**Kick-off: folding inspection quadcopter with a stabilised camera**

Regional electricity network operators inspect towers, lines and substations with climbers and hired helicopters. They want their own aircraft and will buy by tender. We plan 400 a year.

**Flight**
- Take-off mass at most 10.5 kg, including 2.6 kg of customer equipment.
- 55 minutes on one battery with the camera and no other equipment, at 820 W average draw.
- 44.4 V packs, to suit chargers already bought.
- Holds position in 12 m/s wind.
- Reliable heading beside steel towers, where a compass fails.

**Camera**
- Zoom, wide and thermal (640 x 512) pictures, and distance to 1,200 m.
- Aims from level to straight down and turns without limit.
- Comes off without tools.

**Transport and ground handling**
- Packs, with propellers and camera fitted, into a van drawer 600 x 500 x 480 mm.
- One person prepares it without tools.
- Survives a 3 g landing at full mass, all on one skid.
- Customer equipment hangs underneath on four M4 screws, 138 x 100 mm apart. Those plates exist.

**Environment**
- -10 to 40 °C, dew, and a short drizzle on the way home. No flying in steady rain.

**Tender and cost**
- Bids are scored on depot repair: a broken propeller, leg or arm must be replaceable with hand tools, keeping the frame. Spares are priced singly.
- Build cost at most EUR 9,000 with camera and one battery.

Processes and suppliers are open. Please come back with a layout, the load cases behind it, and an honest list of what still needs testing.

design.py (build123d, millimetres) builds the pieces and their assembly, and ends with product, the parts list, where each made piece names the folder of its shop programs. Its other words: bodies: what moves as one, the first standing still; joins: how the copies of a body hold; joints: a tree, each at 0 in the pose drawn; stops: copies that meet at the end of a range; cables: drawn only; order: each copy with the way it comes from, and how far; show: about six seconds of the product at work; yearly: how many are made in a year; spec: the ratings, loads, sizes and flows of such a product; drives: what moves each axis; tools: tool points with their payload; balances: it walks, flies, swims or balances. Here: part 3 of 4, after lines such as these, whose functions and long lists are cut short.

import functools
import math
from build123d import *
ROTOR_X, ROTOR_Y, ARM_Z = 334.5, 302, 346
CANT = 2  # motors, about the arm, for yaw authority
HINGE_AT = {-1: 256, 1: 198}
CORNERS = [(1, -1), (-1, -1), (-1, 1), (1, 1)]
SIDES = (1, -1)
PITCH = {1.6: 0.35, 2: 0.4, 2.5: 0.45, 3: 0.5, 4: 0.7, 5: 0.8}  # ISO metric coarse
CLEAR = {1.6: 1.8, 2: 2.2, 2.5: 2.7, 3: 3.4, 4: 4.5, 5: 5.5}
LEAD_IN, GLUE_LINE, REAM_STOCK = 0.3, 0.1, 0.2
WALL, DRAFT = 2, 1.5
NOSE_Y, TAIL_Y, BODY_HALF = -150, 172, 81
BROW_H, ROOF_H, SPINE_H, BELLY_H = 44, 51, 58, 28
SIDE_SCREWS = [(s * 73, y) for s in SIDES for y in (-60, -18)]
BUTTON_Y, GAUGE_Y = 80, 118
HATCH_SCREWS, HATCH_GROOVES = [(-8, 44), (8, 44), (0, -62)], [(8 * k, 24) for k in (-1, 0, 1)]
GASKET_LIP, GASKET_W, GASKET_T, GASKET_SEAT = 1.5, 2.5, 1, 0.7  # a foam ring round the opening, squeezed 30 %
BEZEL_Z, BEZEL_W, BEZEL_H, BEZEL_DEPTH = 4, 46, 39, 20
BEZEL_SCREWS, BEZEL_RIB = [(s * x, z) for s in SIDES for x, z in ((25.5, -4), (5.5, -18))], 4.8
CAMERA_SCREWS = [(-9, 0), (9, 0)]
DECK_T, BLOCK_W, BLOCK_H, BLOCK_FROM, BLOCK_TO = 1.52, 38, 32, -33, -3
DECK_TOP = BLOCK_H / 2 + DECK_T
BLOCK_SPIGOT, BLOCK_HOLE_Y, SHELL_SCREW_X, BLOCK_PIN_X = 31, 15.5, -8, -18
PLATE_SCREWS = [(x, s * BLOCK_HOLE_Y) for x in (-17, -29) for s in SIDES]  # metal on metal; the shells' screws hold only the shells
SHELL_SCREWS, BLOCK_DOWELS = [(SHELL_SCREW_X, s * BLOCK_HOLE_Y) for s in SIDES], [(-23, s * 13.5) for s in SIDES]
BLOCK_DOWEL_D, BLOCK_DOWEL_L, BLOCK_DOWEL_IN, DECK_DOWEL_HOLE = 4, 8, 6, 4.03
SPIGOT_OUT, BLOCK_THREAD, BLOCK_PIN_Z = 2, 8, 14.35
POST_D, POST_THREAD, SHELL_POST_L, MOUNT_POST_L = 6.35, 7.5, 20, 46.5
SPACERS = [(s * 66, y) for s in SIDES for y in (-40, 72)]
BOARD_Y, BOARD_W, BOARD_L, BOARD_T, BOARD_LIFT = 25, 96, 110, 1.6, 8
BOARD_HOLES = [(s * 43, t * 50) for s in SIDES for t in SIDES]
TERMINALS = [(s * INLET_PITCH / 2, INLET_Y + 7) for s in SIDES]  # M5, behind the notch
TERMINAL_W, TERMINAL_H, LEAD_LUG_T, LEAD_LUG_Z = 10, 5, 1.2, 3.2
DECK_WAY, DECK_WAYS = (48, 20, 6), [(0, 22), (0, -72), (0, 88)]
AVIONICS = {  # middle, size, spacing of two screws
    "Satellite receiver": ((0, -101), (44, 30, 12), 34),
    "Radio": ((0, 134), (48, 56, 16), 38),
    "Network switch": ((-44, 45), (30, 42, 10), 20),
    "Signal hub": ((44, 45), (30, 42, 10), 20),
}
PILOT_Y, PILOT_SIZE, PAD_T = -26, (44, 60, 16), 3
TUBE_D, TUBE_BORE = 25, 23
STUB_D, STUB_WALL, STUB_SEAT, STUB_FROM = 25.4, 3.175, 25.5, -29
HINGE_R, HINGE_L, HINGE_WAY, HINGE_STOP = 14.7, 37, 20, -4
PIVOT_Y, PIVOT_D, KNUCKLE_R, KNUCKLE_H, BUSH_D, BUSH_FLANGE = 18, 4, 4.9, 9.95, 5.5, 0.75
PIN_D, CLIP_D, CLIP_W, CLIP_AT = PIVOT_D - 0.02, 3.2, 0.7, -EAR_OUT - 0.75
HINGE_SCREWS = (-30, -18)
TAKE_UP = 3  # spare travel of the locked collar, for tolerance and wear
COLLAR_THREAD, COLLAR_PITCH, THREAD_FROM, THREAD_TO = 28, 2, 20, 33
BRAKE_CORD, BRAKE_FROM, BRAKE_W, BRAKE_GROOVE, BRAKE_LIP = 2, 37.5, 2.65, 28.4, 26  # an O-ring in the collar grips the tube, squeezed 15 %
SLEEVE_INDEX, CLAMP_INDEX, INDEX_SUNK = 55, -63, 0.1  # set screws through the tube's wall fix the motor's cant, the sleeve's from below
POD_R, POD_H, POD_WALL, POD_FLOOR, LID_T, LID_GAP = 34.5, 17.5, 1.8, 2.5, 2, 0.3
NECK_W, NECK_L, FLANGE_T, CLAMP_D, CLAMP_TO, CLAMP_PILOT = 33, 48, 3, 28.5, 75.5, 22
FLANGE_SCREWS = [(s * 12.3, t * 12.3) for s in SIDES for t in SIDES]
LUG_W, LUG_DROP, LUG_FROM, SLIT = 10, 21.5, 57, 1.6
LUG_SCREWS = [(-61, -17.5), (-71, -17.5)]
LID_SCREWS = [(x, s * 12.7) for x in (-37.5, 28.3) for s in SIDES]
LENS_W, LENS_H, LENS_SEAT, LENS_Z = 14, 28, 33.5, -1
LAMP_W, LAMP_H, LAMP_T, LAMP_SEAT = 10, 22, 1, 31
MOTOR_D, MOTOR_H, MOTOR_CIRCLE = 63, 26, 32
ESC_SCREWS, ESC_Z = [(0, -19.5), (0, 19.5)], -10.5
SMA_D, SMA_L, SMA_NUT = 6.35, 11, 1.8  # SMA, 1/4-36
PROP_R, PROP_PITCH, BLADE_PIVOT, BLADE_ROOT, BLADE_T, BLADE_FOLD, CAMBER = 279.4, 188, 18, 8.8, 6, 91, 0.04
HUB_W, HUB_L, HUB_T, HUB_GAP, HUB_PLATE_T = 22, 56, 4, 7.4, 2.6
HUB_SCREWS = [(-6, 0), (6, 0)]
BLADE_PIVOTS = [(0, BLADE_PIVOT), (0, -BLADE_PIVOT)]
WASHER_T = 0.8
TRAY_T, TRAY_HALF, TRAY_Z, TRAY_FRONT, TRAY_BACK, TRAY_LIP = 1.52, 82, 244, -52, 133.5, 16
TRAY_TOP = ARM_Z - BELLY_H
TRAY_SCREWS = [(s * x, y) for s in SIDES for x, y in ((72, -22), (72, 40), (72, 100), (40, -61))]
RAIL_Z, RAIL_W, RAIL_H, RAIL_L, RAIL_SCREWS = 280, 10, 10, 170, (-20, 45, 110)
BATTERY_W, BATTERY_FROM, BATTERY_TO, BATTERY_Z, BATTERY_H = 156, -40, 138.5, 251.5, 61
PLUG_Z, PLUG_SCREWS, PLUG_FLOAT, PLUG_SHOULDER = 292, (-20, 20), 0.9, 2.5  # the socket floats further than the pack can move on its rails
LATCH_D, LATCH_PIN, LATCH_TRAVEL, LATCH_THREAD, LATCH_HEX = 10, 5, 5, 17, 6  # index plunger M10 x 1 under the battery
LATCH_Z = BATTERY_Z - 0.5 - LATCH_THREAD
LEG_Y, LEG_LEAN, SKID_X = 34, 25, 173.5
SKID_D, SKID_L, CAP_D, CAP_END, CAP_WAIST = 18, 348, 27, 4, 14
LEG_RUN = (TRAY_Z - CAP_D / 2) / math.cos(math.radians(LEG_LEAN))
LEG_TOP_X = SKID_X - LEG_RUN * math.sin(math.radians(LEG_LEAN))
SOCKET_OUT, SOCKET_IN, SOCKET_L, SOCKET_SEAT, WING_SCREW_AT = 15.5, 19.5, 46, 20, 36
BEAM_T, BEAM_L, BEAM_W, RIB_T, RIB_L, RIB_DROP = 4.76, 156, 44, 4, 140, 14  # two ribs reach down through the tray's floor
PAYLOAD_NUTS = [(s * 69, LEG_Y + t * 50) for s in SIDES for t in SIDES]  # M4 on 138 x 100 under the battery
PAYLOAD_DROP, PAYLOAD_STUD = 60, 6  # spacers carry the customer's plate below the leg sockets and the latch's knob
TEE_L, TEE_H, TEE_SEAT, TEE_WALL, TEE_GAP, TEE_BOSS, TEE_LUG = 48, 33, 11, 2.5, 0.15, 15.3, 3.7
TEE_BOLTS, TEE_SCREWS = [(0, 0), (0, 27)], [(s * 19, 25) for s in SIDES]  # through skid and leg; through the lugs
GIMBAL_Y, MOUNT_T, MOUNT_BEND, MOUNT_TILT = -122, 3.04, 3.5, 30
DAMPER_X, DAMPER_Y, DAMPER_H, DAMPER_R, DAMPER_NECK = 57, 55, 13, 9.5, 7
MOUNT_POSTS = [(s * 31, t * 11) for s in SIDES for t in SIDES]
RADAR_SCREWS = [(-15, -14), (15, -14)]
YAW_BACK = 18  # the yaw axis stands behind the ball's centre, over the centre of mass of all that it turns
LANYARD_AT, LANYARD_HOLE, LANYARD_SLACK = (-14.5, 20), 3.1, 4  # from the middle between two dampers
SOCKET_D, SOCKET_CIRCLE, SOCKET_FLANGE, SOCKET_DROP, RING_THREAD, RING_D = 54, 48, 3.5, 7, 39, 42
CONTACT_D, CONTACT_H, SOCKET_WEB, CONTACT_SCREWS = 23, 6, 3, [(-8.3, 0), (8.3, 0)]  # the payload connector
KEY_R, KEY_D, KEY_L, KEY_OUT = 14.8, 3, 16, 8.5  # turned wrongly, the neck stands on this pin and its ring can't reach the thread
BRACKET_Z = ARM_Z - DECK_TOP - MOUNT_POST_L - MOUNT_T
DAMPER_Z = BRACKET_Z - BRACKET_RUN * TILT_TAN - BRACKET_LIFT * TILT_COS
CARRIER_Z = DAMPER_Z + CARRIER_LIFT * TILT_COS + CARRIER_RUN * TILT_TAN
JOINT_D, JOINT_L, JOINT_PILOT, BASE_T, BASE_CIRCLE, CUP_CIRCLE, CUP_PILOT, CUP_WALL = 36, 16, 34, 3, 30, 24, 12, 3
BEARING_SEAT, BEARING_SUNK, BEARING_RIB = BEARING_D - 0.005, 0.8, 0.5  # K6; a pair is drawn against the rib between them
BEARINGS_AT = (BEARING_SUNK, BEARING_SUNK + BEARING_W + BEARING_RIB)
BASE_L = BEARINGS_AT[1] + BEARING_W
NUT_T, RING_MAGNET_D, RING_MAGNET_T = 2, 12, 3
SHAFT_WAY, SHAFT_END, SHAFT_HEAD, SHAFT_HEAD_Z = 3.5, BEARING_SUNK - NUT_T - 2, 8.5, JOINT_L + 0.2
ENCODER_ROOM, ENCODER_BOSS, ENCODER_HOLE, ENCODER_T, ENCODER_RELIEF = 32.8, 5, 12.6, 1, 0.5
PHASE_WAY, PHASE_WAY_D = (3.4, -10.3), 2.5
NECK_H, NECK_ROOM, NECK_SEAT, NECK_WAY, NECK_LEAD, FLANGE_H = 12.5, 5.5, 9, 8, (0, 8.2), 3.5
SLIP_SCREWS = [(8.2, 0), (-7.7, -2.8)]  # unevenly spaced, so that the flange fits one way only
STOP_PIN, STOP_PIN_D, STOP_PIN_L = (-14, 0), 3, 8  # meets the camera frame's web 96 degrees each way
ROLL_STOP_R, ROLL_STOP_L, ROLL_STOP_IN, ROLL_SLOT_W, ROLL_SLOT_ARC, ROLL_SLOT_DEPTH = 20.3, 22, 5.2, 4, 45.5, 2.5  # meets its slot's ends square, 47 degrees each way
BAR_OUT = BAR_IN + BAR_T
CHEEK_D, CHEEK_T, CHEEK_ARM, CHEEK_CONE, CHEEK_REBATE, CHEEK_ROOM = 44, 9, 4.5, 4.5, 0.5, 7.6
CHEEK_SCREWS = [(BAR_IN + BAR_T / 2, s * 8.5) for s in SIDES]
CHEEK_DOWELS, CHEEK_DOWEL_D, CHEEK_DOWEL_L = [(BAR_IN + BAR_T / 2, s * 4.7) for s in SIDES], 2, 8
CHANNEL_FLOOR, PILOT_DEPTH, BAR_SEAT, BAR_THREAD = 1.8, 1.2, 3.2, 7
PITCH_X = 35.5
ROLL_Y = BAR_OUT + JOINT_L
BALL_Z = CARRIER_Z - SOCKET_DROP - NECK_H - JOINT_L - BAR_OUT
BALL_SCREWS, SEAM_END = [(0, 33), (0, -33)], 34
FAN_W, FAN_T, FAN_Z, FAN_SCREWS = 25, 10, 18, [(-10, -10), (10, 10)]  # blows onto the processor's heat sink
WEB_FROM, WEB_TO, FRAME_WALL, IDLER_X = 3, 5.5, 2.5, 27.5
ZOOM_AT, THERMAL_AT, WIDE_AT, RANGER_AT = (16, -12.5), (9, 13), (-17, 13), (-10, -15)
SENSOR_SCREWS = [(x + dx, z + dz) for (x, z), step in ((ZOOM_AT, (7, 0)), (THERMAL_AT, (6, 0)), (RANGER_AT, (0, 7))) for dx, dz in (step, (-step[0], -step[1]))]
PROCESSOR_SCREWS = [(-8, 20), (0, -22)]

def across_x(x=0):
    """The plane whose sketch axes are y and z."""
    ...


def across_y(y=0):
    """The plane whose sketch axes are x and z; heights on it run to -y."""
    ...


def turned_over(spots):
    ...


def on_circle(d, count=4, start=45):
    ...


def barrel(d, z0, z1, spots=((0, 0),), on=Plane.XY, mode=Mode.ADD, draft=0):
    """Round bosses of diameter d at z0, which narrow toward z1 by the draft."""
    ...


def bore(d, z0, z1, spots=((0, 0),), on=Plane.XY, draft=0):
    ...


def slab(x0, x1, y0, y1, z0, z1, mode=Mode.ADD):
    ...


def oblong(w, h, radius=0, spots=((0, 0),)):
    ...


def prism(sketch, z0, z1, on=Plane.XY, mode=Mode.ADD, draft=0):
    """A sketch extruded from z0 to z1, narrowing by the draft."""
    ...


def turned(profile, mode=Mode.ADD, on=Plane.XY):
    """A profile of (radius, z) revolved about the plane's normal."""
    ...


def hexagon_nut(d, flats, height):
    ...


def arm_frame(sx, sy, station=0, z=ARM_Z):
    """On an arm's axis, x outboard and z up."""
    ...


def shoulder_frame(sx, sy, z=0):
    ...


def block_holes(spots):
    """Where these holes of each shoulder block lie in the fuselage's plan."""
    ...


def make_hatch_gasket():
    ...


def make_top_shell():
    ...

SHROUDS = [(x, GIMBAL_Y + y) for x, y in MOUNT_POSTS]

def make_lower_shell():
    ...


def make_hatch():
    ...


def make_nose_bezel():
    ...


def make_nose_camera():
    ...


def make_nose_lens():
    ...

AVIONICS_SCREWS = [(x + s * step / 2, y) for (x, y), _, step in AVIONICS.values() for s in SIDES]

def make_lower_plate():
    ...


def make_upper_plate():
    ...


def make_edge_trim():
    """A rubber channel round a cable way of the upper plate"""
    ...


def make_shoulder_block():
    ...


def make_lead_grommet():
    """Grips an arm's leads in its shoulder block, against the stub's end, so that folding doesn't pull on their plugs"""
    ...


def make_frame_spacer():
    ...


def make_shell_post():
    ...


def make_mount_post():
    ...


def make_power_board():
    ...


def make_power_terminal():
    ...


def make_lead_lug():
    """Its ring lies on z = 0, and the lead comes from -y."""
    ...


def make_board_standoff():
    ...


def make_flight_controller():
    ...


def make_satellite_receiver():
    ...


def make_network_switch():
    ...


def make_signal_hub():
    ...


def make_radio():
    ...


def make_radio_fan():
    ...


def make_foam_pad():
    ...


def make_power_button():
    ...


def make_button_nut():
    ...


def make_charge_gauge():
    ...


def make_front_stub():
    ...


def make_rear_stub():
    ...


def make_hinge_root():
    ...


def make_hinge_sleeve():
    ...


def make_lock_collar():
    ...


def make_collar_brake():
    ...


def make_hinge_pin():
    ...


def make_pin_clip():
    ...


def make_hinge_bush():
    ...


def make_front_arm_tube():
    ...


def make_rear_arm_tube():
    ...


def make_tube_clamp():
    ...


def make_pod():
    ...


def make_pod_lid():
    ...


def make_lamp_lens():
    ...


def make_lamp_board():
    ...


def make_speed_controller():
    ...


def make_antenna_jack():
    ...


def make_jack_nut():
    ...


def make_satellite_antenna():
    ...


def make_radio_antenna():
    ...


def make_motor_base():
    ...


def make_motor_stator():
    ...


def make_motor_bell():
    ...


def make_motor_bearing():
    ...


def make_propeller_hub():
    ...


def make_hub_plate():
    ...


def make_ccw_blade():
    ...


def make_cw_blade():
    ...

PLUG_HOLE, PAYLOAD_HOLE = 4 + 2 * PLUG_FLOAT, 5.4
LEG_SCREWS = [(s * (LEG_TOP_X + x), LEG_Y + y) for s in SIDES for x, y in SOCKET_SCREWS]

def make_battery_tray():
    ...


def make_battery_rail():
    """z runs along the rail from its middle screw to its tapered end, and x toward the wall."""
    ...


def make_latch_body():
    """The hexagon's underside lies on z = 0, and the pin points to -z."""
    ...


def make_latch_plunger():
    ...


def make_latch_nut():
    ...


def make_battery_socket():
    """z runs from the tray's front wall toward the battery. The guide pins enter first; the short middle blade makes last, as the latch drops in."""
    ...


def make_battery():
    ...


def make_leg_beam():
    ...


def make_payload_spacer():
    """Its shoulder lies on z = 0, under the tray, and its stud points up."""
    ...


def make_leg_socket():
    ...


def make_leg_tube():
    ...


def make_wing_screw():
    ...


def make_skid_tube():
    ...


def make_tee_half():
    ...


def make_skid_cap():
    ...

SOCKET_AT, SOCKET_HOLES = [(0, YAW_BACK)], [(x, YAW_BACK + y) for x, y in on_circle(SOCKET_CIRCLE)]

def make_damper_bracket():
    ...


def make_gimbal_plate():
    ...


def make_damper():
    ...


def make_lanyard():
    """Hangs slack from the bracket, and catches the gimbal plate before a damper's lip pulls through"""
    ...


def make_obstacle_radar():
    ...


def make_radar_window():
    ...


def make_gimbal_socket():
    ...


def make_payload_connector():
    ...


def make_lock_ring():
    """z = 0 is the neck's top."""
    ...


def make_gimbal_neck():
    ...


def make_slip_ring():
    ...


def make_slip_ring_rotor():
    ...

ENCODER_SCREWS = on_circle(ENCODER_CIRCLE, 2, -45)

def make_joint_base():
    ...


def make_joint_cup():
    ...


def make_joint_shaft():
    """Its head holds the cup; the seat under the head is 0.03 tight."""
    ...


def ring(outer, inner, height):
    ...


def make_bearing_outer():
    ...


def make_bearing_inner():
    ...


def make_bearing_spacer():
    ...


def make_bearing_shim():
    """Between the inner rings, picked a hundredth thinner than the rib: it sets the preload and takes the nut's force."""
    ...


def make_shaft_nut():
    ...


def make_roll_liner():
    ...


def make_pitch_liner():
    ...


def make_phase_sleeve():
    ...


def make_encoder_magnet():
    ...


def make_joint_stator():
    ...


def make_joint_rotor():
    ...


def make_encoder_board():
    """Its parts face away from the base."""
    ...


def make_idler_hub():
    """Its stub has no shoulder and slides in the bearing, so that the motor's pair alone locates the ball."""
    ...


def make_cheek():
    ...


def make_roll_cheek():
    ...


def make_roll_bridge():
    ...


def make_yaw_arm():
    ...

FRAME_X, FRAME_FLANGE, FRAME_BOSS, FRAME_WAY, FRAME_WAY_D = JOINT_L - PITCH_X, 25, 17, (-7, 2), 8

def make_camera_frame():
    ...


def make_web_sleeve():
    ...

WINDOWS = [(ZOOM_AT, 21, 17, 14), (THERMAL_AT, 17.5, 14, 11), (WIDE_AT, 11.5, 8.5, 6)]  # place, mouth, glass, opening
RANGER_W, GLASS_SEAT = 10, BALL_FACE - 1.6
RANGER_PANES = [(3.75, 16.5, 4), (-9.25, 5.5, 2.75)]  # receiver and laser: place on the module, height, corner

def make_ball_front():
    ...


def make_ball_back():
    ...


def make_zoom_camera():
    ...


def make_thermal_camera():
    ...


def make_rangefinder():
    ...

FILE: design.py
def make_wide_camera():
    with BuildPart() as module:
        prism(oblong(11, 11, 1), 21, 25)
        barrel(9, 25, GLASS_SEAT - 1.2)
        barrel(5.9, 25, GLASS_SEAT - 0.1)
    return module.part


def make_processor():
    """z runs backward from the web."""
    with BuildPart() as unit:
        prism(oblong(30, 52, 5), 5, 9)
        prism(oblong(1.2, 30, 0, [(3 * k, 0) for k in range(-4, 5)]), 9, FAN_Z)
        barrel(5.6, 9, FAN_Z, FAN_SCREWS)
        bore(2.5, FAN_Z, FAN_Z - 6, FAN_SCREWS)
        barrel(4.5, 0, 5, [(-x, z) for x, z in PROCESSOR_SCREWS])
        bore(CLEAR[2], 0, 9, [(-x, z) for x, z in PROCESSOR_SCREWS])
    return unit.part


def make_ball_fan():
    """It blows toward -z."""
    with BuildPart() as fan:
        prism(oblong(FAN_W, FAN_W, 2), 0, FAN_T)
        bore(22.6, 0, FAN_T)
        barrel(14, 0, FAN_T - 0.5)
        with Locations((0, 0, 0.9)), PolarLocations(9, 3):
            Box(6, 2, 1.8)
        with Locations((0, 0, 5.8)), PolarLocations(8.5, 7):
            Box(4, 6.5, 0.6, rotation=(38, 0, 0))
        bore(2.8, 0, FAN_T, FAN_SCREWS + turned_over(FAN_SCREWS))
    return fan.part


def glass(d):
    with BuildPart() as pane:
        barrel(d, 0, 1)
    return pane.part


def make_zoom_window():
    return glass(WINDOWS[0][2])


def make_thermal_window():
    return glass(WINDOWS[1][2])


def make_wide_window():
    return glass(WINDOWS[2][2])


def ranger_pane(k):
    y, h, corner = RANGER_PANES[k]
    with BuildPart() as pane:
        prism(oblong(RANGER_W, h, corner, [(0, y)]), 0, 1)
    return pane.part


def make_rangefinder_window():
    return ranger_pane(0)


def make_laser_window():
    return ranger_pane(1)


# Fasteners: the origin is the middle of the face that bears, and the shank points to -z.

def screw(d, length, head, key, depth, top):
    """head: its profile from the shank outward; top: where the key goes in."""
    with BuildPart() as part:
        turned([(0, -length), (0.38 * d, -length), (d / 2, 0.12 * d - length), *head, (0, top)])
        with BuildSketch(Plane.XY.offset(top)):
            RegularPolygon(key / 2, 6, major_radius=False)
        extrude(amount=-depth, mode=Mode.SUBTRACT)
    return part.part


@functools.cache
def cap_screw(d, length):
    r = {1.6: 3, 2: 3.8, 2.5: 4.5, 3: 5.5}[d] / 2
    return screw(d, length, [(d / 2, 0), (r, 0), (r, 0.9 * d), (r - 0.1 * d, d)], 0.8 * d, 0.55 * d, d)


@functools.cache
def button_screw(d, length):
    r, h = 0.95 * d, 0.55 * d
    return screw(d, length, [(d / 2, 0), (r, 0), (r, 0.15 * h), (0.8 * r, 0.65 * h), (0.5 * r, h)], 0.65 * d, 0.35 * d, h)


@functools.cache
def sunk_screw(d, length):
    return screw(d, length, [(d / 2, -0.62 * d), (1.12 * d, 0)], 0.62 * d, 0.45 * d, 0)


def pan_head(d, shank, r, h):
    """shank: its profile from the axis up to full diameter."""
    with BuildPart() as part:
        turned([*shank, (d / 2, 0), (r, 0), (r, 0.55 * h), (0.65 * r, h), (0, h)])
        slab(-0.5 * r, 0.5 * r, -0.25, 0.25, h / 2, h, Mode.SUBTRACT)
        slab(-0.25, 0.25, -0.5 * r, 0.5 * r, h / 2, h, Mode.SUBTRACT)
    return part.part


@functools.cache
def tapping_screw(d, length):
    return pan_head(d, [(0, -length), (0.1 * d, -length), (d / 2, 0.8 * d - length)], 0.95 * d, 0.83 * d)


def pan_screw(d, length):
    return pan_head(d, [(0, -length), (0.38 * d, -length), (d / 2, 0.12 * d - length)], d, 0.8 * d)


def set_screw(d, length):
    return screw(d, length, [(d / 2, 0)], d / 2, 0.4 * d, 0)


def dowel(d, length):
    with BuildPart() as pin:
        barrel(d, 0, length)
        chamfer(pin.edges().filter_by(GeomType.CIRCLE), d / 10)
    return pin.part


@functools.cache
def shoulder_screw(length):
    """Shoulder 4, thread M3 x 4; the shoulder's end lies on z = 0."""
    return screw(3, 4, [(1.5, 0), (2, 0), (2, length), (3.5, length), (3.5, length + 2.7), (3.2, length + 3)], 2, 1.5, length + 3)


def make_lock_nut():
    with BuildPart() as nut:
        add(hexagon_nut(3, 5.5, 2.4))
        turned([(1.5, 2.4), (2.6, 2.4), (2.6, 3.6), (2.2, 4), (1.5, 4)])
    return nut.part


def clinch_nut(d, shank, body, height):
    with BuildPart() as nut:
        barrel(body, 0, height)
        barrel(shank, -0.9, 0)
        bore(d, -0.9, height)
    return nut.part


def make_nylon_washer():
    return ring(9, 4.3, WASHER_T)


def make_wave_washer():
    return ring(9, 4.3, 0.5)


# Where the pieces lie

FLIP = Rot(180, 0, 0)
HULL = Pos(0, 0, ARM_Z)
HANDS = [-sx * sy for sx, sy in CORNERS]  # 1: the hinge's pin is on the arm's left
SHOULDERS = [shoulder_frame(*c, ARM_Z) for c in CORNERS]
SPLITS = [arm_frame(*c, HINGE_AT[c[1]]) for c in CORNERS]
HINGES = [at if hand > 0 else at * FLIP for at, hand in zip(SPLITS, HANDS)]
PIVOTS = [at * Pos(0, hand * PIVOT_Y, 0) for at, hand in zip(SPLITS, HANDS)]
PODS = [arm_frame(*c) * Rot(-hand * CANT, 0, 0) for c, hand in zip(CORNERS, HANDS)]
TUBES = [at * Rot(-hand * CANT, 0, 0) for at, hand in zip(SPLITS, HANDS)]
LIDS = [at * Pos(0, 0, POD_H - LID_T) for at in PODS]
MOTORS = [at * Pos(0, 0, -POD_H) * FLIP for at in PODS]
HUBS = [at * Pos(0, 0, MOTOR_H) for at in MOTORS]
BLADES = [at * Pos(x, y, HUB_T + WASHER_T + BLADE_T / 2) * Rot(0, 0, math.copysign(90, y)) * FLIP for at in HUBS for x, y in BLADE_PIVOTS]
OUTBOARD = across_x().location
LAMPS = [at * Pos(0, 0, LENS_Z) * OUTBOARD for at in PODS]
BEZEL = Location(Plane((0, NOSE_Y, ARM_Z + BEZEL_Z), x_dir=(1, 0, 0), z_dir=(0, 1, 0)))
DECK_UNDER, DECK_OVER = Pos(0, 0, ARM_Z - DECK_TOP), Pos(0, 0, ARM_Z + DECK_TOP)
BOARD = Pos(0, BOARD_Y, ARM_Z - BLOCK_H / 2 + BOARD_LIFT)
ROOF = Pos(0, 0, ARM_Z + SPINE_H)
TRAY = Pos(0, 0, TRAY_Z)
RAILS = [Location(Plane((s * (TRAY_HALF - TRAY_T - RAIL_W / 2), RAIL_SCREWS[1], RAIL_Z), x_dir=(s, 0, 0), z_dir=(0, 1, 0))) for s in SIDES]
PLUG = Location(Plane((0, TRAY_FRONT + TRAY_T, PLUG_Z), x_dir=(1, 0, 0), z_dir=(0, 1, 0)))
LATCH = Pos(0, LEG_Y, LATCH_Z) * FLIP
LEGS = [Pos(0, LEG_Y, TRAY_Z) * Rot(0, 0, 90 - 90 * s) * Pos(LEG_TOP_X, 0, 0) * Rot(0, -LEG_LEAN, 0) for s in SIDES]
TEES = [at * Pos(0, 0, -LEG_RUN) * OUTBOARD for at in LEGS]
SKID_ENDS = [at * Rot(0, 90 * s, 0) * Pos(0, 0, -SKID_L / 2) for at in TEES for s in SIDES]
BRACKET, CARRIER = Pos(0, GIMBAL_Y, BRACKET_Z), Pos(0, GIMBAL_Y, CARRIER_Z)
DAMPERS = [Pos(s * DAMPER_X, GIMBAL_Y + t * DAMPER_Y, DAMPER_Z) * Rot(0, s * MOUNT_TILT, 0) for s in SIDES for t in SIDES]
LANYARDS = [Pos(s * DAMPER_X, GIMBAL_Y, DAMPER_Z) * Rot(0, s * MOUNT_TILT, 0) * Pos(s * LANYARD_AT[0], LANYARD_AT[1], 0) for s in SIDES]
SOCKET = CARRIER * Pos(0, YAW_BACK, 0)
BALL = Vector(0, GIMBAL_Y, BALL_Z)
YAW = Location(Plane(BALL + Vector(0, YAW_BACK, BAR_OUT + JOINT_L), x_dir=(0, 1, 0), z_dir=(0, 0, -1)))
ROLL = Location(Plane(BALL + Vector(0, ROLL_Y, 0), x_dir=(0, 0, 1), z_dir=(0, -1, 0)))
PITCH_JOINT, IDLER = (Location(Plane(BALL + Vector(-s * PITCH_X, 0, 0), x_dir=(0, 1, 0), z_dir=(s, 0, 0))) for s in SIDES)
JOINTS = [YAW, ROLL, PITCH_JOINT]
CHEEKS = [ROLL, PITCH_JOINT, IDLER]
BARS = [YAW * Pos(0, 0, JOINT_L), ROLL * Pos(0, 0, JOINT_L) * Rot(0, 0, 90)]
FRONT = Pos(BALL) * across_y().location
BACK = Location(Plane(BALL, x_dir=(-1, 0, 0), z_dir=(0, 1, 0)))
CAMERA_FRAME = Pos(BALL)
IDLER_BEARING = CAMERA_FRAME * across_x(IDLER_X).location


def spread(frames, spots=((0, 0),), z=0, turn=Location()):
    """The same pattern of places on each frame."""
    return [frame * Pos(x, y, z) * turn for frame in frames for x, y in spots]


def copies(piece, places):
    return [place * piece for place in places]


BOARD_POSTS = [(x, BOARD_Y + y) for x, y in BOARD_HOLES]

if __name__ == "__main__":
    arm_tubes = [at * across_x(THREAD_TO).location for at in TUBES]
    stubs = [at * Pos(STUB_FROM, 0, 0) for at in SHOULDERS]
    lens, blades = make_lamp_lens(), {-1: make_ccw_blade(), 1: make_cw_blade()}
    bearings = [at * Pos(0, 0, z) for at in JOINTS for z in BEARINGS_AT] + [IDLER_BEARING]
    assembly = Compound(children=[
        HULL * make_top_shell(),  # Top shell-1
        HULL * make_lower_shell(),  # Lower shell-1
        ROOF * make_hatch(),  # Hatch-1
        ROOF * Pos(0, 0, -GASKET_SEAT) * make_hatch_gasket(),  # Hatch gasket-1
        BEZEL * make_nose_bezel(),  # Nose bezel-1
        BEZEL * make_nose_camera(),  # Nose camera-1
        BEZEL * make_nose_lens(),  # Nose lens-1
        ROOF * Pos(0, BUTTON_Y, 0) * make_power_button(),  # Power button-1
        ROOF * Pos(0, BUTTON_Y, -WALL) * make_button_nut(),  # Button nut-1
        ROOF * Pos(0, GAUGE_Y, -WALL) * make_charge_gauge(),  # Charge gauge-1
        DECK_UNDER * make_lower_plate(),  # Lower plate-1
        DECK_OVER * Pos(0, 0, -DECK_T) * make_upper_plate(),  # Upper plate-1
        *copies(make_edge_trim(), spread([DECK_OVER], DECK_WAYS, -DECK_T)),  # Edge trim
        *copies(make_shoulder_block(), SHOULDERS),  # Shoulder block
        *copies(dowel(BLOCK_DOWEL_D, BLOCK_DOWEL_L), spread([at * turn for at in SHOULDERS for turn in (Location(), FLIP)], BLOCK_DOWELS, BLOCK_H / 2 - BLOCK_DOWEL_IN)),  # Block dowel
        *copies(make_lead_grommet(), [at * across_x(BLOCK_FROM).location for at in SHOULDERS]),  # Lead grommet

        *copies(make_frame_spacer(), spread([DECK_UNDER], SPACERS, DECK_T)),  # Frame spacer
        *copies(make_shell_post(), spread([DECK_OVER], SIDE_SCREWS)),  # Shell post
        *copies(make_mount_post(), spread([DECK_UNDER], SHROUDS, -MOUNT_POST_L)),  # Mount post
        *copies(make_board_standoff(), spread([DECK_UNDER], BOARD_POSTS, DECK_T)),  # Board standoff
        BOARD * make_power_board(),  # Power board-1
        *copies(make_power_terminal(), spread([BOARD], TERMINALS, BOARD_T)),  # Power terminal
        *copies(make_lead_lug(), spread([BOARD], TERMINALS, BOARD_T + TERMINAL_H)),  # Lead lug
        *copies(button_screw(5, 8), spread([BOARD], TERMINALS, BOARD_T + TERMINAL_H + LEAD_LUG_T)),  # Terminal screw
        DECK_OVER * Pos(0, PILOT_Y, 0) * make_foam_pad(),  # Foam pad-1
        DECK_OVER * Pos(0, PILOT_Y, PAD_T) * make_flight_controller(),  # Flight controller-1
        DECK_OVER * Pos(AVIONICS["Satellite receiver"][0]) * make_satellite_receiver(),  # Satellite receiver-1
        DECK_OVER * Pos(AVIONICS["Network switch"][0]) * make_network_switch(),  # Network switch-1
        DECK_OVER * Pos(AVIONICS["Signal hub"][0]) * make_signal_hub(),  # Signal hub-1
        DECK_OVER * Pos(AVIONICS["Radio"][0]) * make_radio(),  # Radio-1
        DECK_OVER * Pos(*AVIONICS["Radio"][0], AVIONICS["Radio"][1][2]) * make_radio_fan(),  # Radio fan-1
        *copies(make_front_stub(), stubs[:2]),  # Front stub
        *copies(make_rear_stub(), stubs[2:]),  # Rear stub
        *copies(make_hinge_root(), HINGES),  # Hinge root
        *copies(make_hinge_sleeve(), HINGES),  # Hinge sleeve
        *copies(make_lock_collar(), spread(SPLITS, turn=OUTBOARD)),  # Lock collar
        *copies(make_collar_brake(), [at * across_x(BRAKE_FROM + BRAKE_W / 2).location for at in SPLITS]),  # Collar brake
        *copies(make_hinge_pin(), PIVOTS),  # Hinge pin
        *copies(make_pin_clip(), spread(PIVOTS, z=CLIP_AT + 0.05)),  # Pin clip
        *copies(make_hinge_bush(), [at * turn * Pos(0, 0, KNUCKLE_H) for at in PIVOTS for turn in (Location(), FLIP)]),  # Hinge bush
        *copies(make_front_arm_tube(), arm_tubes[:2]),  # Front arm tube
        *copies(make_rear_arm_tube(), arm_tubes[2:]),  # Rear arm tube
        *copies(make_tube_clamp(), PODS),  # Tube clamp
        *copies(make_pod(), PODS),  # Pod
        *copies(make_pod_lid(), LIDS),  # Pod lid
        *copies(lens, spread(LAMPS[:2], z=LENS_SEAT + GLUE_LINE)),  # Front lens
        *copies(lens, spread(LAMPS[2:], z=LENS_SEAT + GLUE_LINE)),  # Rear lens
        *copies(make_lamp_board(), spread(LAMPS, z=LAMP_SEAT)),  # Lamp board
        *copies(make_speed_controller(), spread(PODS, z=ESC_Z)),  # Speed controller
        *copies(make_antenna_jack(), LIDS),  # Antenna jack
        *copies(make_jack_nut(), spread(LIDS, z=LID_T + 0.5)),  # Jack nut
        *copies(make_satellite_antenna(), spread(LIDS[:2], z=LID_T + 0.5)),  # Satellite antenna
        *copies(make_radio_antenna(), spread(LIDS[2:], z=LID_T + 0.5)),  # Radio antenna
        *copies(make_motor_base(), MOTORS),  # Motor base
        *copies(make_motor_stator(), MOTORS),  # Motor stator
        *copies(make_motor_bearing(), [at * Pos(0, 0, z) for at in MOTORS for z in (2, 13)]),  # Motor bearing
        *copies(make_motor_bell(), MOTORS),  # Motor bell
        *copies(make_propeller_hub(), HUBS),  # Propeller hub
        *copies(make_hub_plate(), spread(HUBS, z=HUB_T + HUB_GAP)),  # Hub plate
        *copies(blades[1], [at for k, at in enumerate(BLADES) if HANDS[k // 2] > 0]),  # CW blade
        *copies(blades[-1], [at for k, at in enumerate(BLADES) if HANDS[k // 2] < 0]),  # CCW blade
        TRAY * make_battery_tray(),  # Battery tray-1
        *copies(make_battery_rail(), RAILS),  # Battery rail
        PLUG * make_battery_socket(),  # Battery socket-1
        LATCH * make_latch_body(),  # Latch body-1
        LATCH * make_latch_plunger(),  # Latch plunger-1
        TRAY * Pos(0, LEG_Y, 0) * FLIP * make_latch_nut(),  # Latch nut-1
        Pos(0, 0, BATTERY_Z) * make_battery(),  # Battery-1
        TRAY * Pos(0, LEG_Y, TRAY_T) * make_leg_beam(),  # Leg beam-1
        *copies(make_leg_socket(), LEGS),  # Leg socket
        *copies(make_leg_tube(), LEGS),  # Leg tube
        *copies(make_wing_screw(), [at * across_x(SOCKET_OUT).location * Pos(0, -WING_SCREW_AT, 0) * Rot(0, 0, 90) for at in LEGS]),  # Wing screw
        *copies(make_tee_half(), [at * Rot(0, turn, 0) for at in TEES for turn in (0, 180)]),  # Tee half
        *copies(make_skid_tube(), SKID_ENDS[::2]),  # Skid tube
        *copies(make_skid_cap(), SKID_ENDS),  # Skid cap
        BRACKET * make_damper_bracket(),  # Damper bracket-1
        BRACKET * Pos(0, 0, MOUNT_T) * make_obstacle_radar(),  # Obstacle radar-1
        BRACKET * Pos(0, 0, MOUNT_T) * make_radar_window(),  # Radar window-1
        *copies(make_damper(), DAMPERS),  # Damper
        *copies(make_lanyard(), LANYARDS),  # Lanyard
        CARRIER * make_gimbal_plate(),  # Gimbal plate-1
        SOCKET * make_gimbal_socket(),  # Gimbal socket-1
        SOCKET * Pos(0, -KEY_R, -SOCKET_DROP - KEY_OUT) * dowel(KEY_D, KEY_L),  # Gimbal key-1
        SOCKET * Pos(0, 0, -SOCKET_DROP) * make_payload_connector(),  # Payload connector-1
        SOCKET * Pos(0, 0, -SOCKET_DROP) * make_lock_ring(),  # Lock ring-1
        YAW * make_gimbal_neck(),  # Gimbal neck-1
        YAW * make_slip_ring(),  # Slip ring-1
        YAW * make_slip_ring_rotor(),  # Slip ring rotor-1
        *copies(make_joint_base(), JOINTS),  # Joint base
        *copies(make_joint_cup(), JOINTS),  # Joint cup
        *copies(make_joint_shaft(), JOINTS),  # Joint shaft
        *copies(make_joint_stator(), JOINTS),  # Joint stator
        *copies(make_joint_rotor(), JOINTS),  # Joint rotor
        *copies(make_bearing_outer(), bearings),  # Bearing outer ring
        *copies(make_bearing_inner(), bearings),  # Bearing inner ring
        *copies(make_bearing_spacer(), spread(JOINTS, z=BASE_L)),  # Bearing spacer
        *copies(make_bearing_shim(), spread(JOINTS, z=BEARINGS_AT[1] - BEARING_RIB)),  # Bearing shim
        *copies(make_shaft_nut(), spread(JOINTS, z=BEARING_SUNK, turn=FLIP)),  # Shaft nut
        *copies(make_phase_sleeve(), spread(JOINTS, [PHASE_WAY])),  # Phase sleeve
        ROLL * Pos(0, 0, SHAFT_END) * make_roll_liner(),  # Roll liner-1
        PITCH_JOINT * Pos(0, 0, SHAFT_END) * make_pitch_liner(),  # Pitch liner-1
        *copies(make_encoder_magnet(), spread(JOINTS, z=BEARING_SUNK - NUT_T, turn=FLIP)),  # Encoder magnet
        *copies(make_encoder_board(), spread(JOINTS, turn=FLIP)),  # Encoder board
        IDLER * make_idler_hub(),  # Idler hub-1
        IDLER * Pos(STOP_PIN) * dowel(STOP_PIN_D, STOP_PIN_L),  # Stop pin-1
        ROLL * Pos(-ROLL_STOP_R, 0, 1 - ROLL_STOP_IN) * dowel(STOP_PIN_D, ROLL_STOP_L),  # Roll stop-1
        ROLL * make_roll_cheek(),  # Roll cheek-1
        *copies(make_cheek(), CHEEKS[1:]),  # Cheek
        *copies(dowel(CHEEK_DOWEL_D, CHEEK_DOWEL_L), spread(CHEEKS, CHEEK_DOWELS, 1 - CHEEK_REBATE - CHEEK_DOWEL_L / 2)),  # Cheek dowel
        BARS[0] * make_yaw_arm(),  # Yaw arm-1
        BARS[1] * make_roll_bridge(),  # Roll bridge-1
        CAMERA_FRAME * make_camera_frame(),  # Camera frame-1
        FRONT * Pos(*FRAME_WAY, -WEB_TO - 0.5) * make_web_sleeve(),  # Web sleeve-1
        FRONT * make_ball_front(),  # Ball front-1
        BACK * make_ball_back(),  # Ball back-1
        FRONT * Pos(ZOOM_AT) * make_zoom_camera(),  # Zoom camera-1
        FRONT * Pos(THERMAL_AT) * make_thermal_camera(),  # Thermal camera-1
        FRONT * Pos(WIDE_AT) * make_wide_camera(),  # Wide camera-1
        FRONT * Pos(RANGER_AT) * make_rangefinder(),  # Rangefinder-1
        BACK * Pos(0, 0, WEB_TO) * make_processor(),  # Processor-1
        BACK * Pos(0, 0, WEB_TO + FAN_Z) * make_ball_fan(),  # Ball fan-1
        FRONT * Pos(*ZOOM_AT, GLASS_SEAT) * make_zoom_window(),  # Zoom window-1
        FRONT * Pos(*THERMAL_AT, GLASS_SEAT) * make_thermal_window(),  # Thermal window-1
        FRONT * Pos(*WIDE_AT, GLASS_SEAT) * make_wide_window(),  # Wide window-1
        FRONT * Pos(*RANGER_AT, GLASS_SEAT) * make_rangefinder_window(),  # Rangefinder window-1
        FRONT * Pos(*RANGER_AT, GLASS_SEAT) * make_laser_window(),  # Laser window-1
        *copies(button_screw(3, 10), spread(SHOULDERS, SHELL_SCREWS, DECK_TOP + 1.6)),  # Top shell screw
        *copies(button_screw(3, 10), spread(SHOULDERS, SHELL_SCREWS, -DECK_TOP - 1.6, FLIP)),  # Lower shell screw
        *copies(button_screw(3, 6), spread([DECK_OVER], SIDE_SCREWS, SHELL_POST_L + 1.5)),  # Side screw
        *copies(button_screw(3, 8), spread([DECK_OVER], block_holes(PLATE_SCREWS) + SPACERS)),  # Upper plate screw
        *copies(button_screw(3, 8), spread([DECK_UNDER], block_holes(PLATE_SCREWS) + SPACERS, 0, FLIP)),  # Lower plate screw
        *copies(button_screw(3, 8), spread([DECK_OVER], SIDE_SCREWS, -DECK_T, FLIP) + spread([DECK_UNDER], SHROUDS, DECK_T)),  # Post screw
        *copies(button_screw(3, 5), spread([DECK_UNDER], BOARD_POSTS, 0, FLIP) + spread([BOARD], BOARD_HOLES, BOARD_T)),  # Board screw
        *copies(button_screw(2.5, 6), spread([DECK_OVER], AVIONICS_SCREWS, -DECK_T, FLIP)),  # Avionics screw
        *copies(tapping_screw(2.2, 6.5), spread([ROOF], HATCH_SCREWS[:2], WALL - 0.4) + spread([ROOF], HATCH_SCREWS[2:], WALL)),  # Hatch screw
        *copies(cap_screw(1.6, 6), spread([BEZEL], [(x, BEZEL_Z - z) for x, z in BEZEL_SCREWS], -1.5, FLIP)),  # Bezel screw
        *copies(cap_screw(2, 5), spread([BEZEL], CAMERA_SCREWS, BEZEL_DEPTH)),  # Camera screw
        *copies(button_screw(3, 5), spread(SHOULDERS, [(BLOCK_PIN_X, 0)], BLOCK_PIN_Z)),  # Stub screw
        *copies(button_screw(3, 5), spread([at * turn for at in SPLITS for turn in (Location(), FLIP)], [(x, 0) for x in HINGE_SCREWS], HINGE_R)),  # Hinge screw
        *copies(cap_screw(2.5, 8), spread([at * OUTBOARD for at in PODS], FLANGE_SCREWS, -NECK_L - FLANGE_T, FLIP)),  # Flange screw
        *copies(cap_screw(2.5, 10), spread([at * across_y().location for at in PODS], LUG_SCREWS, -LUG_W / 2, FLIP)),  # Clamp screw
        *copies(set_screw(3, 3), [place for tube, pod in zip(TUBES, PODS) for place in (tube * Pos(SLEEVE_INDEX, 0, INDEX_SUNK - TUBE_D / 2) * FLIP, pod * Pos(CLAMP_INDEX, 0, CLAMP_D / 2 - INDEX_SUNK))]),  # Index screw
        *copies(pan_screw(2, 6), spread(LIDS, LID_SCREWS, LID_T)),  # Lid screw
        *copies(cap_screw(3, 6), spread(PODS, on_circle(MOTOR_CIRCLE), POD_FLOOR - POD_H)),  # Motor screw
        *copies(cap_screw(2.5, 6), spread(PODS, ESC_SCREWS, ESC_Z + 2)),  # Controller screw
        *copies(cap_screw(3, 20), spread(HUBS, HUB_SCREWS, HUB_T + HUB_GAP + HUB_PLATE_T)),  # Hub screw
        *copies(shoulder_screw(10), spread(HUBS, BLADE_PIVOTS, HUB_T)),  # Blade screw
        *copies(make_nylon_washer(), spread(HUBS, BLADE_PIVOTS, HUB_T)),  # Nylon washer
        *copies(make_wave_washer(), spread(HUBS, BLADE_PIVOTS, HUB_T + WASHER_T + BLADE_T + 0.05)),  # Wave washer
        *copies(clinch_nut(3, 4.2, 6.3, 1.5), spread([Pos(0, 0, TRAY_TOP - TRAY_T)], TRAY_SCREWS, 0, FLIP)),  # Clinch nut
        *copies(clinch_nut(4, PAYLOAD_HOLE, 7.9, 2), spread([TRAY], PAYLOAD_NUTS, TRAY_T)),  # Payload nut
        *copies(make_payload_spacer(), spread([TRAY], PAYLOAD_NUTS)),  # Payload spacer
        *copies(button_screw(3, 16), spread([DECK_UNDER], TRAY_SCREWS, DECK_T)),  # Tray screw
        *copies(tapping_screw(2.9, 9.5), spread([at * OUTBOARD for at in RAILS], [(0, y - RAIL_SCREWS[1]) for y in RAIL_SCREWS], RAIL_W / 2 + TRAY_T)),  # Rail screw
        *copies(shoulder_screw(PLUG_SHOULDER), spread([PLUG], [(x, 0) for x in PLUG_SCREWS], 0, FLIP)),  # Socket screw
        *copies(make_nylon_washer(), spread([PLUG], [(x, 0) for x in PLUG_SCREWS], -PLUG_SHOULDER)),  # Socket washer
        *copies(sunk_screw(4, 16), spread([TRAY], LEG_SCREWS, TRAY_T + BEAM_T)),  # Leg screw
        *copies(button_screw(3, 35), spread(TEES, TEE_BOLTS, TEE_BOSS)),  # Tee bolt
        *copies(button_screw(3, 12), spread(TEES, TEE_SCREWS, TEE_LUG)),  # Tee screw
        *copies(make_lock_nut(), [nut for at in TEES for nut in spread([at], TEE_BOLTS, -TEE_BOSS, FLIP) + spread([at], TEE_SCREWS, -TEE_LUG, FLIP)]),  # Tee nut
        *copies(button_screw(3, 8), spread([BRACKET], MOUNT_POSTS + RADAR_SCREWS, 0, FLIP)),  # Bracket screw
        *copies(button_screw(2.5, 6), spread([CARRIER], SOCKET_HOLES, 0, FLIP)),  # Gimbal socket screw
        *copies(cap_screw(2, 6), spread([SOCKET], CONTACT_SCREWS, CONTACT_H + SOCKET_WEB - SOCKET_DROP)),  # Connector screw
        *copies(cap_screw(2, 12), spread([YAW], on_circle(BASE_CIRCLE), -NECK_SEAT, FLIP)),  # Neck screw
        *copies(cap_screw(2, 5), spread([YAW], SLIP_SCREWS, 2.2 - NECK_H, FLIP)),  # Slip ring screw
        *copies(sunk_screw(2, 12), spread(CHEEKS, on_circle(BASE_CIRCLE), -CHEEK_T, FLIP)),  # Cheek screw
        *copies(sunk_screw(2, 10), spread(CHEEKS, CHEEK_SCREWS, -CHEEK_ARM, FLIP)),  # Bar screw
        *copies(cap_screw(2, 6), spread(BARS, on_circle(CUP_CIRCLE), BAR_SEAT)),  # Cup screw
        *copies(cap_screw(2, 5), spread([PITCH_JOINT], on_circle(CUP_CIRCLE), JOINT_L + FRAME_WALL)),  # Frame screw
        *copies(cap_screw(2, 4), spread(JOINTS, ENCODER_SCREWS, -ENCODER_T, FLIP)),  # Encoder screw
        *copies(cap_screw(2, 6), spread([FRONT], SENSOR_SCREWS, -WEB_TO, FLIP)),  # Sensor screw
        *copies(cap_screw(2, 12), spread([FRONT], PROCESSOR_SCREWS, -WEB_TO - 9, FLIP)),  # Processor screw
        *copies(cap_screw(2.5, 14), spread([BACK], FAN_SCREWS, WEB_TO + FAN_Z + FAN_T)),  # Fan screw
        *copies(tapping_screw(2.2, 9.5), spread([BACK], BALL_SCREWS, WEB_TO + 2)),  # Shell screw
    ])


# The product

def one(name, number=1):
    return [f"{name}-{number}"]


def share(name, k, each):
    """The k-th set (from 0) of so many copies."""
    return [f"{name}-{k * each + n + 1}" for n in range(each)]


def every(name, count):
    return share(name, 0, count)


def spot(frame, x=0, y=0, z=0):
    return [round(v, 3) for v in (frame * Pos(x, y, z)).position]


def way(frame, x=0, y=0, z=0):
    return [round(v, 6) for v in ((frame * Pos(x, y, z)).position - frame.position).normalized()]


def made(folder, material, finish):
    return {"folder": folder, "material": material, "finish": finish}


def bought(name, material, finish, grams, *threads):
    return {"bought": name, "material": material, "finish": finish, "grams": grams, **({"threads": [t for group in threads for t in group]} if threads else {})}


def standard(name):
    return {"bought": name, "finish": "blackened steel"}


def thread(d, z0, z1, spots=((0, 0),), male=False, pitch=None, on=Plane.XY):
    return [{"male": male, "d": d, "pitch": pitch or PITCH[d], "from": spot(on.location, x, y, z0), "to": spot(on.location, x, y, z1)} for x, y in spots]


def unit_threads(name):
    return thread(2.5, 0, 5, [(s * AVIONICS[name][2] / 2, 0) for s in SIDES])


AL, AL7, AL_SHEET, STAINLESS = "aluminium 6061-T6", "aluminium 7075-T6", "aluminium 5052-H32", "stainless steel 303"
SHELL, ANODISED, GREY, CARBON, BLACK = "#2a2a2c plastic", "#232325 anodised", "#3a3a3d anodised", "#262628 plastic", "black plastic"
MOTOR = "brushless outrunner motor 5510, 170 KV, 50 V, 30 A, two 688 bearings"
TORQUE_MOTOR = "frameless gimbal motor 28 x 6, 12 slots, 14 poles, 24 V, 0.05 N m, 1 A peak"
SLIP_RING = "capsule slip ring, 12 ways, 2 A, with contact flange"
CAMERA = "pilot's camera, 4K ultra-wide, Ethernet, 12 V 3 W"
RADAR = "millimetre-wave obstacle radar, 5 V 2 W"
BUTTON = "panel push button 16 mm, latching, changeover, domed, short body, 3 A"
JACK = "SMA bulkhead jack with nut, right-angle, 50 ohm"
PLUNGER = "sprung index plunger M10x1, pin 5, travel 5, no rest position"
SMA = dict(pitch=25.4 / 36)

PIECES = {
    "Top shell": made("top_shell", "PC-ABS", SHELL),
    "Lower shell": made("lower_shell", "PA6-GF30", SHELL),
    "Hatch": made("hatch", "PC-ABS", SHELL),
    "Hatch gasket": made("hatch_gasket", "foam", "black foam"),
    "Nose bezel": made("nose_bezel", "PC-ABS", BLACK),
    "Lower plate": made("lower_plate", AL7, ANODISED),
    "Upper plate": made("upper_plate", AL7, ANODISED),
    "Shoulder block": made("shoulder_block", AL, ANODISED),
    "Lead grommet": made("lead_grommet", "rubber EPDM", "black rubber"),
    "Frame spacer": made("frame_spacer", AL, ANODISED),
    "Shell post": made("shell_post", AL, ANODISED),
    "Mount post": made("mount_post", AL, ANODISED),
    "Power board": made("power_board", "FR4", "green"),
    "Foam pad": made("foam_pad", "foam", "black foam"),
    "Front stub": made("front_stub", AL, GREY),
    "Rear stub": made("rear_stub", AL, GREY),
    "Hinge root": made("hinge_root", AL7, GREY),
    "Hinge sleeve": {**made("hinge_sleeve", AL7, GREY), "threads": thread(COLLAR_THREAD, THREAD_TO, THREAD_FROM - TAKE_UP, male=True, pitch=COLLAR_PITCH, on=across_x())},
    "Lock collar": {**made("lock_collar", AL, GREY), "threads": thread(COLLAR_THREAD, THREAD_FROM, THREAD_TO - 1, pitch=COLLAR_PITCH)},
    "Hinge pin": made("hinge_pin", "stainless steel 420", "stainless steel"),
    "Tube clamp": made("tube_clamp", AL, ANODISED),
    "Pod": made("pod", AL, ANODISED),
    "Pod lid": made("pod_lid", "PC-ABS", SHELL),
    "Front lens": made("lamp_lens", "PC", "#ff3b30 plastic"),
    "Rear lens": made("lamp_lens", "PC", "#30d158 plastic"),
    "Lamp board": made("lamp_board", "FR4", "white"),
    "Propeller hub": made("propeller_hub", AL7, ANODISED),
    "Hub plate": made("hub_plate", AL7, ANODISED),
    "Battery tray": made("battery_tray", AL_SHEET, ANODISED),
    "Battery rail": made("battery_rail", "acetal (POM)", BLACK),
    "Leg beam": {**made("leg_beam", AL, ANODISED), "threads": thread(LATCH_D, 0, BEAM_T, pitch=1)},
    "Leg socket": made("leg_socket", AL, ANODISED),
    "Tee half": made("tee_half", "PA6-GF30", SHELL),
    "Skid cap": made("skid_cap", "rubber EPDM", "black rubber"),
    "Damper bracket": made("damper_bracket", AL_SHEET, ANODISED),
    "Gimbal plate": made("gimbal_plate", AL_SHEET, ANODISED),
    "Damper": made("damper", "silicone", "black rubber"),
    "Gimbal socket": {**made("gimbal_socket", AL, ANODISED), "threads": thread(RING_THREAD, -SOCKET_DROP, 0, male=True, pitch=1)},
    "Lock ring": {**made("lock_ring", AL, GREY), "threads": thread(RING_THREAD, 6, 0, pitch=1)},
    "Gimbal neck": made("gimbal_neck", AL, GREY),
    "Joint base": made("joint_base", AL, GREY),
    "Joint cup": made("joint_cup", AL, GREY),
    "Joint shaft": made("joint_shaft", STAINLESS, "stainless steel"),
    "Bearing spacer": made("bearing_spacer", STAINLESS, "stainless steel"),
    "Encoder board": made("encoder_board", "FR4", "green"),
    "Idler hub": made("idler_hub", AL, GREY),
    "Cheek": made("cheek", AL, GREY),
    "Roll cheek": made("roll_cheek", AL, GREY),
    "Yaw arm": made("yaw_arm", AL, GREY),
    "Roll bridge": made("roll_bridge", AL, GREY),
    "Camera frame": made("camera_frame", AL, ANODISED),
    "Ball front": made("ball_front", "PC-ABS", "#3a3a3d plastic"),
    "Ball back": made("ball_back", "PC-ABS", "#3a3a3d plastic"),
    "Nose camera": bought(CAMERA, "aluminium", ANODISED, 32, thread(2, BEZEL_DEPTH - 1.5, BEZEL_DEPTH - 6.5, CAMERA_SCREWS)),
    "Nose lens": bought(CAMERA, "glass", "#7d8794 glass", 1),
    "Power button": bought(BUTTON, "stainless steel 304", "stainless steel", 13, thread(16, 0, -12, male=True, pitch=1)),
    "Button nut": bought(BUTTON, "brass", "nickel", 2.4, thread(16, 0, -3, pitch=1)),
    "Charge gauge": bought("four-lamp charge indicator for 12 cells, 50 V 20 mA", "PC", BLACK, 1.5),
    "Board standoff": bought("brass board pillar, M3 right through, 8 long", "brass", "brass", 1.3, thread(3, 0, BOARD_LIFT)),
    "Power terminal": bought("soldered board terminal M5, 120 A", "brass", "nickel", 3.4, thread(5, 0, TERMINAL_H)),
    "Lead lug": bought("insulated ring lug M5 for 8 AWG", "copper with a PA6 sleeve", "copper", 3),
    "Flight controller": bought("flight controller, two inertial sensors, barometer and compass, 5 V 2.5 W", "aluminium", "#5a5d63 paint", 65),
    "Satellite receiver": bought("dual-antenna RTK satellite receiver, 5 V 1.5 W", "aluminium", ANODISED, 28, unit_threads("Satellite receiver")),
    "Network switch": bought("five-port Ethernet switch, 5 V 1 W", "ABS", BLACK, 16, unit_threads("Network switch")),
    "Signal hub": bought("CAN and PWM signal hub, 5 V", "ABS", BLACK, 14, unit_threads("Signal hub")),
    "Radio": bought("video and control radio with heat sink and fan, 12 V 10 W", "aluminium", ANODISED, 75, unit_threads("Radio")),
    "Radio fan": bought("video and control radio with heat sink and fan, 12 V 10 W", "PBT", BLACK, 9),
    "Obstacle radar": bought(RADAR, "ABS", SHELL, 24, thread(3, 0, 6, RADAR_SCREWS)),
    "Radar window": bought(RADAR, "PC", "#08080a plastic", 1),
    "Pin clip": {"bought": "DIN6799 3.2"},
    "Hinge bush": bought("flanged composite bush 4 x 5.5 x 6, flange 9.5", "steel lined with bronze and PTFE", "steel", 0.7),
    "Front arm tube": bought("roll-wrapped carbon tube 25 x 23, cut to length and drilled", "carbon fibre", CARBON, 21),
    "Rear arm tube": bought("roll-wrapped carbon tube 25 x 23, cut short and drilled", "carbon fibre", CARBON, 14),
    "Leg tube": bought("roll-wrapped carbon tube 25 x 23, cut to length and cross-drilled", "carbon fibre", CARBON, 26),
    "Skid tube": bought("roll-wrapped carbon tube 18 x 16, cut to length and cross-drilled", "carbon fibre", CARBON, 29),
    "Speed controller": bought("potted FOC speed controller, 50 V 40 A, isolated CAN, with 5 V lamp output", "aluminium", ANODISED, 32),
    "Antenna jack": bought(JACK, "brass", "gold", 4, thread(SMA_D, SMA_L, 0, male=True, **SMA)),
    "Jack nut": bought(JACK, "brass", "gold", 0.4, thread(SMA_D, 0, SMA_NUT, **SMA)),
    "Satellite antenna": bought("helical satellite antenna, SMA", "ASA", BLACK, 24, thread(SMA_D, 2, 9, **SMA)),
    "Radio antenna": bought("2.4 GHz stub antenna, SMA", "ASA", BLACK, 15, thread(SMA_D, 2, 9, **SMA)),
    "Motor base": bought(MOTOR, "aluminium 7075", "aluminium", 30, thread(3, 0, 4.5, on_circle(MOTOR_CIRCLE))),
    "Motor stator": bought(MOTOR, "copper on silicon steel", "copper", 85),
    "Motor bearing": bought(MOTOR, "bearing steel", "steel", 4),
    "Motor bell": bought(MOTOR, "aluminium and steel", "aluminium", 72, thread(3, MOTOR_H, MOTOR_H - 7, HUB_SCREWS)),
    "CW blade": bought("folding propeller blade 22 x 7.4, clockwise", "carbon-filled nylon", "#55565a plastic", 24),
    "CCW blade": bought("folding propeller blade 22 x 7.4, counter-clockwise", "carbon-filled nylon", "#55565a plastic", 24),
    "Battery": bought("smart lithium battery, 12 cells, 44.4 V 17 Ah, with its own switch, protection board, fuse, thermistor and CAN gauge", "lithium cells in a PC-ABS case", SHELL, 3000),
    "Battery socket": bought("floating seven-blade battery connector with two guide pins, 60 V 120 A, with 8 AWG power leads and data leads", "PBT and plated copper", BLACK, 18, thread(3, 0, 7, [(x, 0) for x in PLUG_SCREWS])),
    "Latch body": bought(PLUNGER, "zinc steel", "zinc steel", 10, thread(LATCH_D, -1, -LATCH_THREAD, male=True, pitch=1)),
    "Latch plunger": bought(PLUNGER, "steel pin with a PA6 knob", "black", 10),
    "Latch nut": standard("ISO4035 M10x1"),
    "Edge trim": bought("rubber edge channel for 1.5 mm plate, cut to length", "rubber EPDM", "black rubber", 1),
    "Roll liner": bought("polyimide tube 3.4 x 3, cut short", "polyimide", "orange plastic", 0.1),
    "Pitch liner": bought("polyimide tube 3.4 x 3, cut to length", "polyimide", "orange plastic", 0.1),
    "Phase sleeve": bought("insulating sleeve 2.4 x 1.5, cut to length", "PVC", BLACK, 0.02),

    "Web sleeve": bought("insulating sleeve 7.9 x 7, cut to length", "PVC", BLACK, 0.1),
    "Stop pin": {"bought": "ISO2338 3x8"},
    "Roll stop": {"bought": "ISO2338 3x22"},
    "Gimbal key": {"bought": "ISO2338 3x16"},
    "Block dowel": {"bought": "ISO2338 4x8"},
    "Cheek dowel": {"bought": "ISO2338 2x8"},
    "Collar brake": {"bought": "ORING 25x2"},
    "Lanyard": bought("stainless wire rope 1.5 with two swaged stops", "stainless steel 316", "stainless steel", 1.8),
    "Wing screw": bought("wing screw M5 x 35, flat wings, with locking patch", "steel", "blackened steel", 10, thread(5, -35, 0, male=True)),
    "Payload connector": bought("sprung-contact payload connector, 12 ways, 2 A", "PBT", BLACK, 6, thread(2, CONTACT_H, CONTACT_H - 4.5, CONTACT_SCREWS)),
    "Slip ring": bought(SLIP_RING, "PBT", BLACK, 5),
    "Slip ring rotor": bought(SLIP_RING, "brass", "brass", 2),
    "Joint stator": bought(TORQUE_MOTOR, "copper on silicon steel", "copper", 19),
    "Joint rotor": bought(TORQUE_MOTOR, "steel ring with neodymium magnets", "nickel", 11),
    "Bearing outer ring": {"bought": "BEARING 686"},
    "Bearing inner ring": {"bought": "BEARING 686"},
    "Bearing shim": bought("ground shim ring 6 x 8 x 0.5", "spring steel", "steel", 0.08),
    "Shaft nut": bought("slotted round panel nut M6x0.5, 8 wide, 2 thick, brass", "brass", "nickel", 0.4, thread(6, 0, NUT_T, pitch=0.5)),
    "Encoder magnet": bought("ring magnet 12 x 6 x 3, magnetised across", "neodymium", "nickel", 1.9),  # 52 to 120 mT at the sensor
    "Zoom camera": bought("48 MP camera module, 11 x optical zoom, 5 V 2 W", "aluminium and glass", BLACK, 30, thread(2, -WEB_FROM, 1.5, [(-7, 0), (7, 0)])),
    "Thermal camera": bought("thermal camera module 640 x 512, 5 V 1 W", "aluminium and germanium", BLACK, 22, thread(2, -WEB_FROM, 1.5, [(-6, 0), (6, 0)])),
    "Rangefinder": bought("laser rangefinder module, 5 to 1200 m, 5 V 1 W", "aluminium and glass", BLACK, 12, thread(2, -WEB_FROM, 1.5, [(0, -7), (0, 7)])),
    "Wide camera": bought("48 MP wide camera module, 5 V 0.5 W", "PC and glass", BLACK, 3),
    "Processor": bought("10 TOPS processor and gimbal controller with inertial sensor and heat sink, 24 V 6 W", "aluminium and FR4", "aluminium", 26, thread(2.5, FAN_Z, FAN_Z - 6, FAN_SCREWS)),
    "Ball fan": bought("axial fan 25 x 25 x 10, 5 V 0.5 W, 4 m3/h", "PBT", BLACK, 7.8),
    "Zoom window": bought("coated glass window 17 x 1", "glass", "#7f9484 glass", 0.6),
    "Thermal window": bought("germanium window 14 x 1", "germanium", "#3c3c44 glass", 0.8),
    "Wide window": bought("coated glass window 8.5 x 1", "glass", "#50545c glass", 0.15),
    "Rangefinder window": bought("905 nm filter glass 10 x 16.5 x 1", "glass", "#16357a glass", 0.38),
    "Laser window": bought("coated glass window 10 x 5.5 x 1", "glass", "#50545c glass", 0.12),
    "Blade screw": bought("shoulder screw 4 x 10, M3 x 4, 12.9", "alloy steel 12.9", "blackened steel", 2, thread(3, 0, -4, male=True)),
    "Socket screw": bought("shoulder screw 4 x 2.5, M3 x 4, 12.9", "alloy steel 12.9", "blackened steel", 1.3, thread(3, 0, -4, male=True)),
    "Socket washer": {"bought": "NYLON M4"},
    "Nylon washer": {"bought": "NYLON M4"},
    "Wave washer": bought("light wave spring washer 4.3 x 9 x 0.15, three waves, free height 1.2, 60 N a mm", "spring steel", "steel", 0.06),
    "Clinch nut": {"bought": "CLINCH M3"},
    "Payload nut": {"bought": "CLINCH M4"},
    "Payload spacer": bought("hexagon spacer M4 x 60, 8 across flats, with a 6 mm stud", "aluminium", "aluminium", 8.8,
                             thread(4, 0, PAYLOAD_STUD, male=True), thread(4, -PAYLOAD_DROP, 10 - PAYLOAD_DROP)),
    "Tee nut": standard("ISO10511 M3"),
    # Machine screws that have no lock nut, and the payload spacers' studs, go in with medium threadlocker, or with a dry nylon patch where they touch plastic; neither is drawn
    **{name: standard(size) for size, names in {
        "ISO7380 M3x5": ("Board screw", "Stub screw", "Hinge screw"), "ISO7380 M3x6": ("Side screw",),
        "ISO7380 M3x8": ("Upper plate screw", "Lower plate screw", "Post screw", "Bracket screw"), "ISO7380 M3x10": ("Top shell screw", "Lower shell screw"),
        "ISO7380 M5x8": ("Terminal screw",), "ISO7380 M3x12": ("Tee screw",), "ISO7380 M3x16": ("Tray screw",), "ISO7380 M3x35": ("Tee bolt",), "ISO7380 M2.5x6": ("Avionics screw", "Gimbal socket screw"),
        "ISO4762 M1.6x6": ("Bezel screw",), "ISO4762 M2x4": ("Encoder screw",), "ISO4762 M2x5": ("Camera screw", "Frame screw", "Slip ring screw"),
        "ISO4762 M2x6": ("Connector screw", "Cup screw", "Sensor screw"), "ISO4762 M2.5x14": ("Fan screw",), "ISO4026 M3x3": ("Index screw",),
        "ISO4762 M2x12": ("Processor screw", "Neck screw"), "ISO4762 M2.5x6": ("Controller screw",), "ISO4762 M2.5x8": ("Flange screw",), "ISO4762 M2.5x10": ("Clamp screw",),
        "ISO4762 M3x6": ("Motor screw",), "ISO4762 M3x20": ("Hub screw",),
        "ISO7045 M2x6": ("Lid screw",), "ISO10642 M2x10": ("Bar screw",), "ISO10642 M2x12": ("Cheek screw",), "ISO10642 M4x16": ("Leg screw",),
        "TAPPING 2.2x6.5": ("Hatch screw",), "TAPPING 2.2x9.5": ("Shell screw",), "TAPPING 2.9x9.5": ("Rail screw",),
    }.items() for name in names},
}

UP, DOWN, AHEAD, BEHIND = [0, 0, 1], [0, 0, -1], [0, -1, 0], [0, 1, 0]
ARM_NAMES = ["front right", "front left", "rear left", "rear right"]
UNLOCKED, UNSCREWED = 1440, 3420  # four turns take the collar off the tongue, and nine and a half off its thread
STOWED = {"Front": 7, "Rear": -7}  # the rotors' angles at which the folded blades pass each other
BODIES, JOINS, AXES, DRIVES, STOPS, CABLES = {"frame": []}, [], [], [], [], []


def put(names, direction=None, travel=40):
    return {"put": names, **({"from": direction, "travel": travel} if direction else {})}


def aside(name, steps, direction, travel):
    return [{"group": name, "steps": steps}, put(["@" + name], direction, travel)]


def join(a, b, how):
    JOINS.append([a[0], b[0], how])
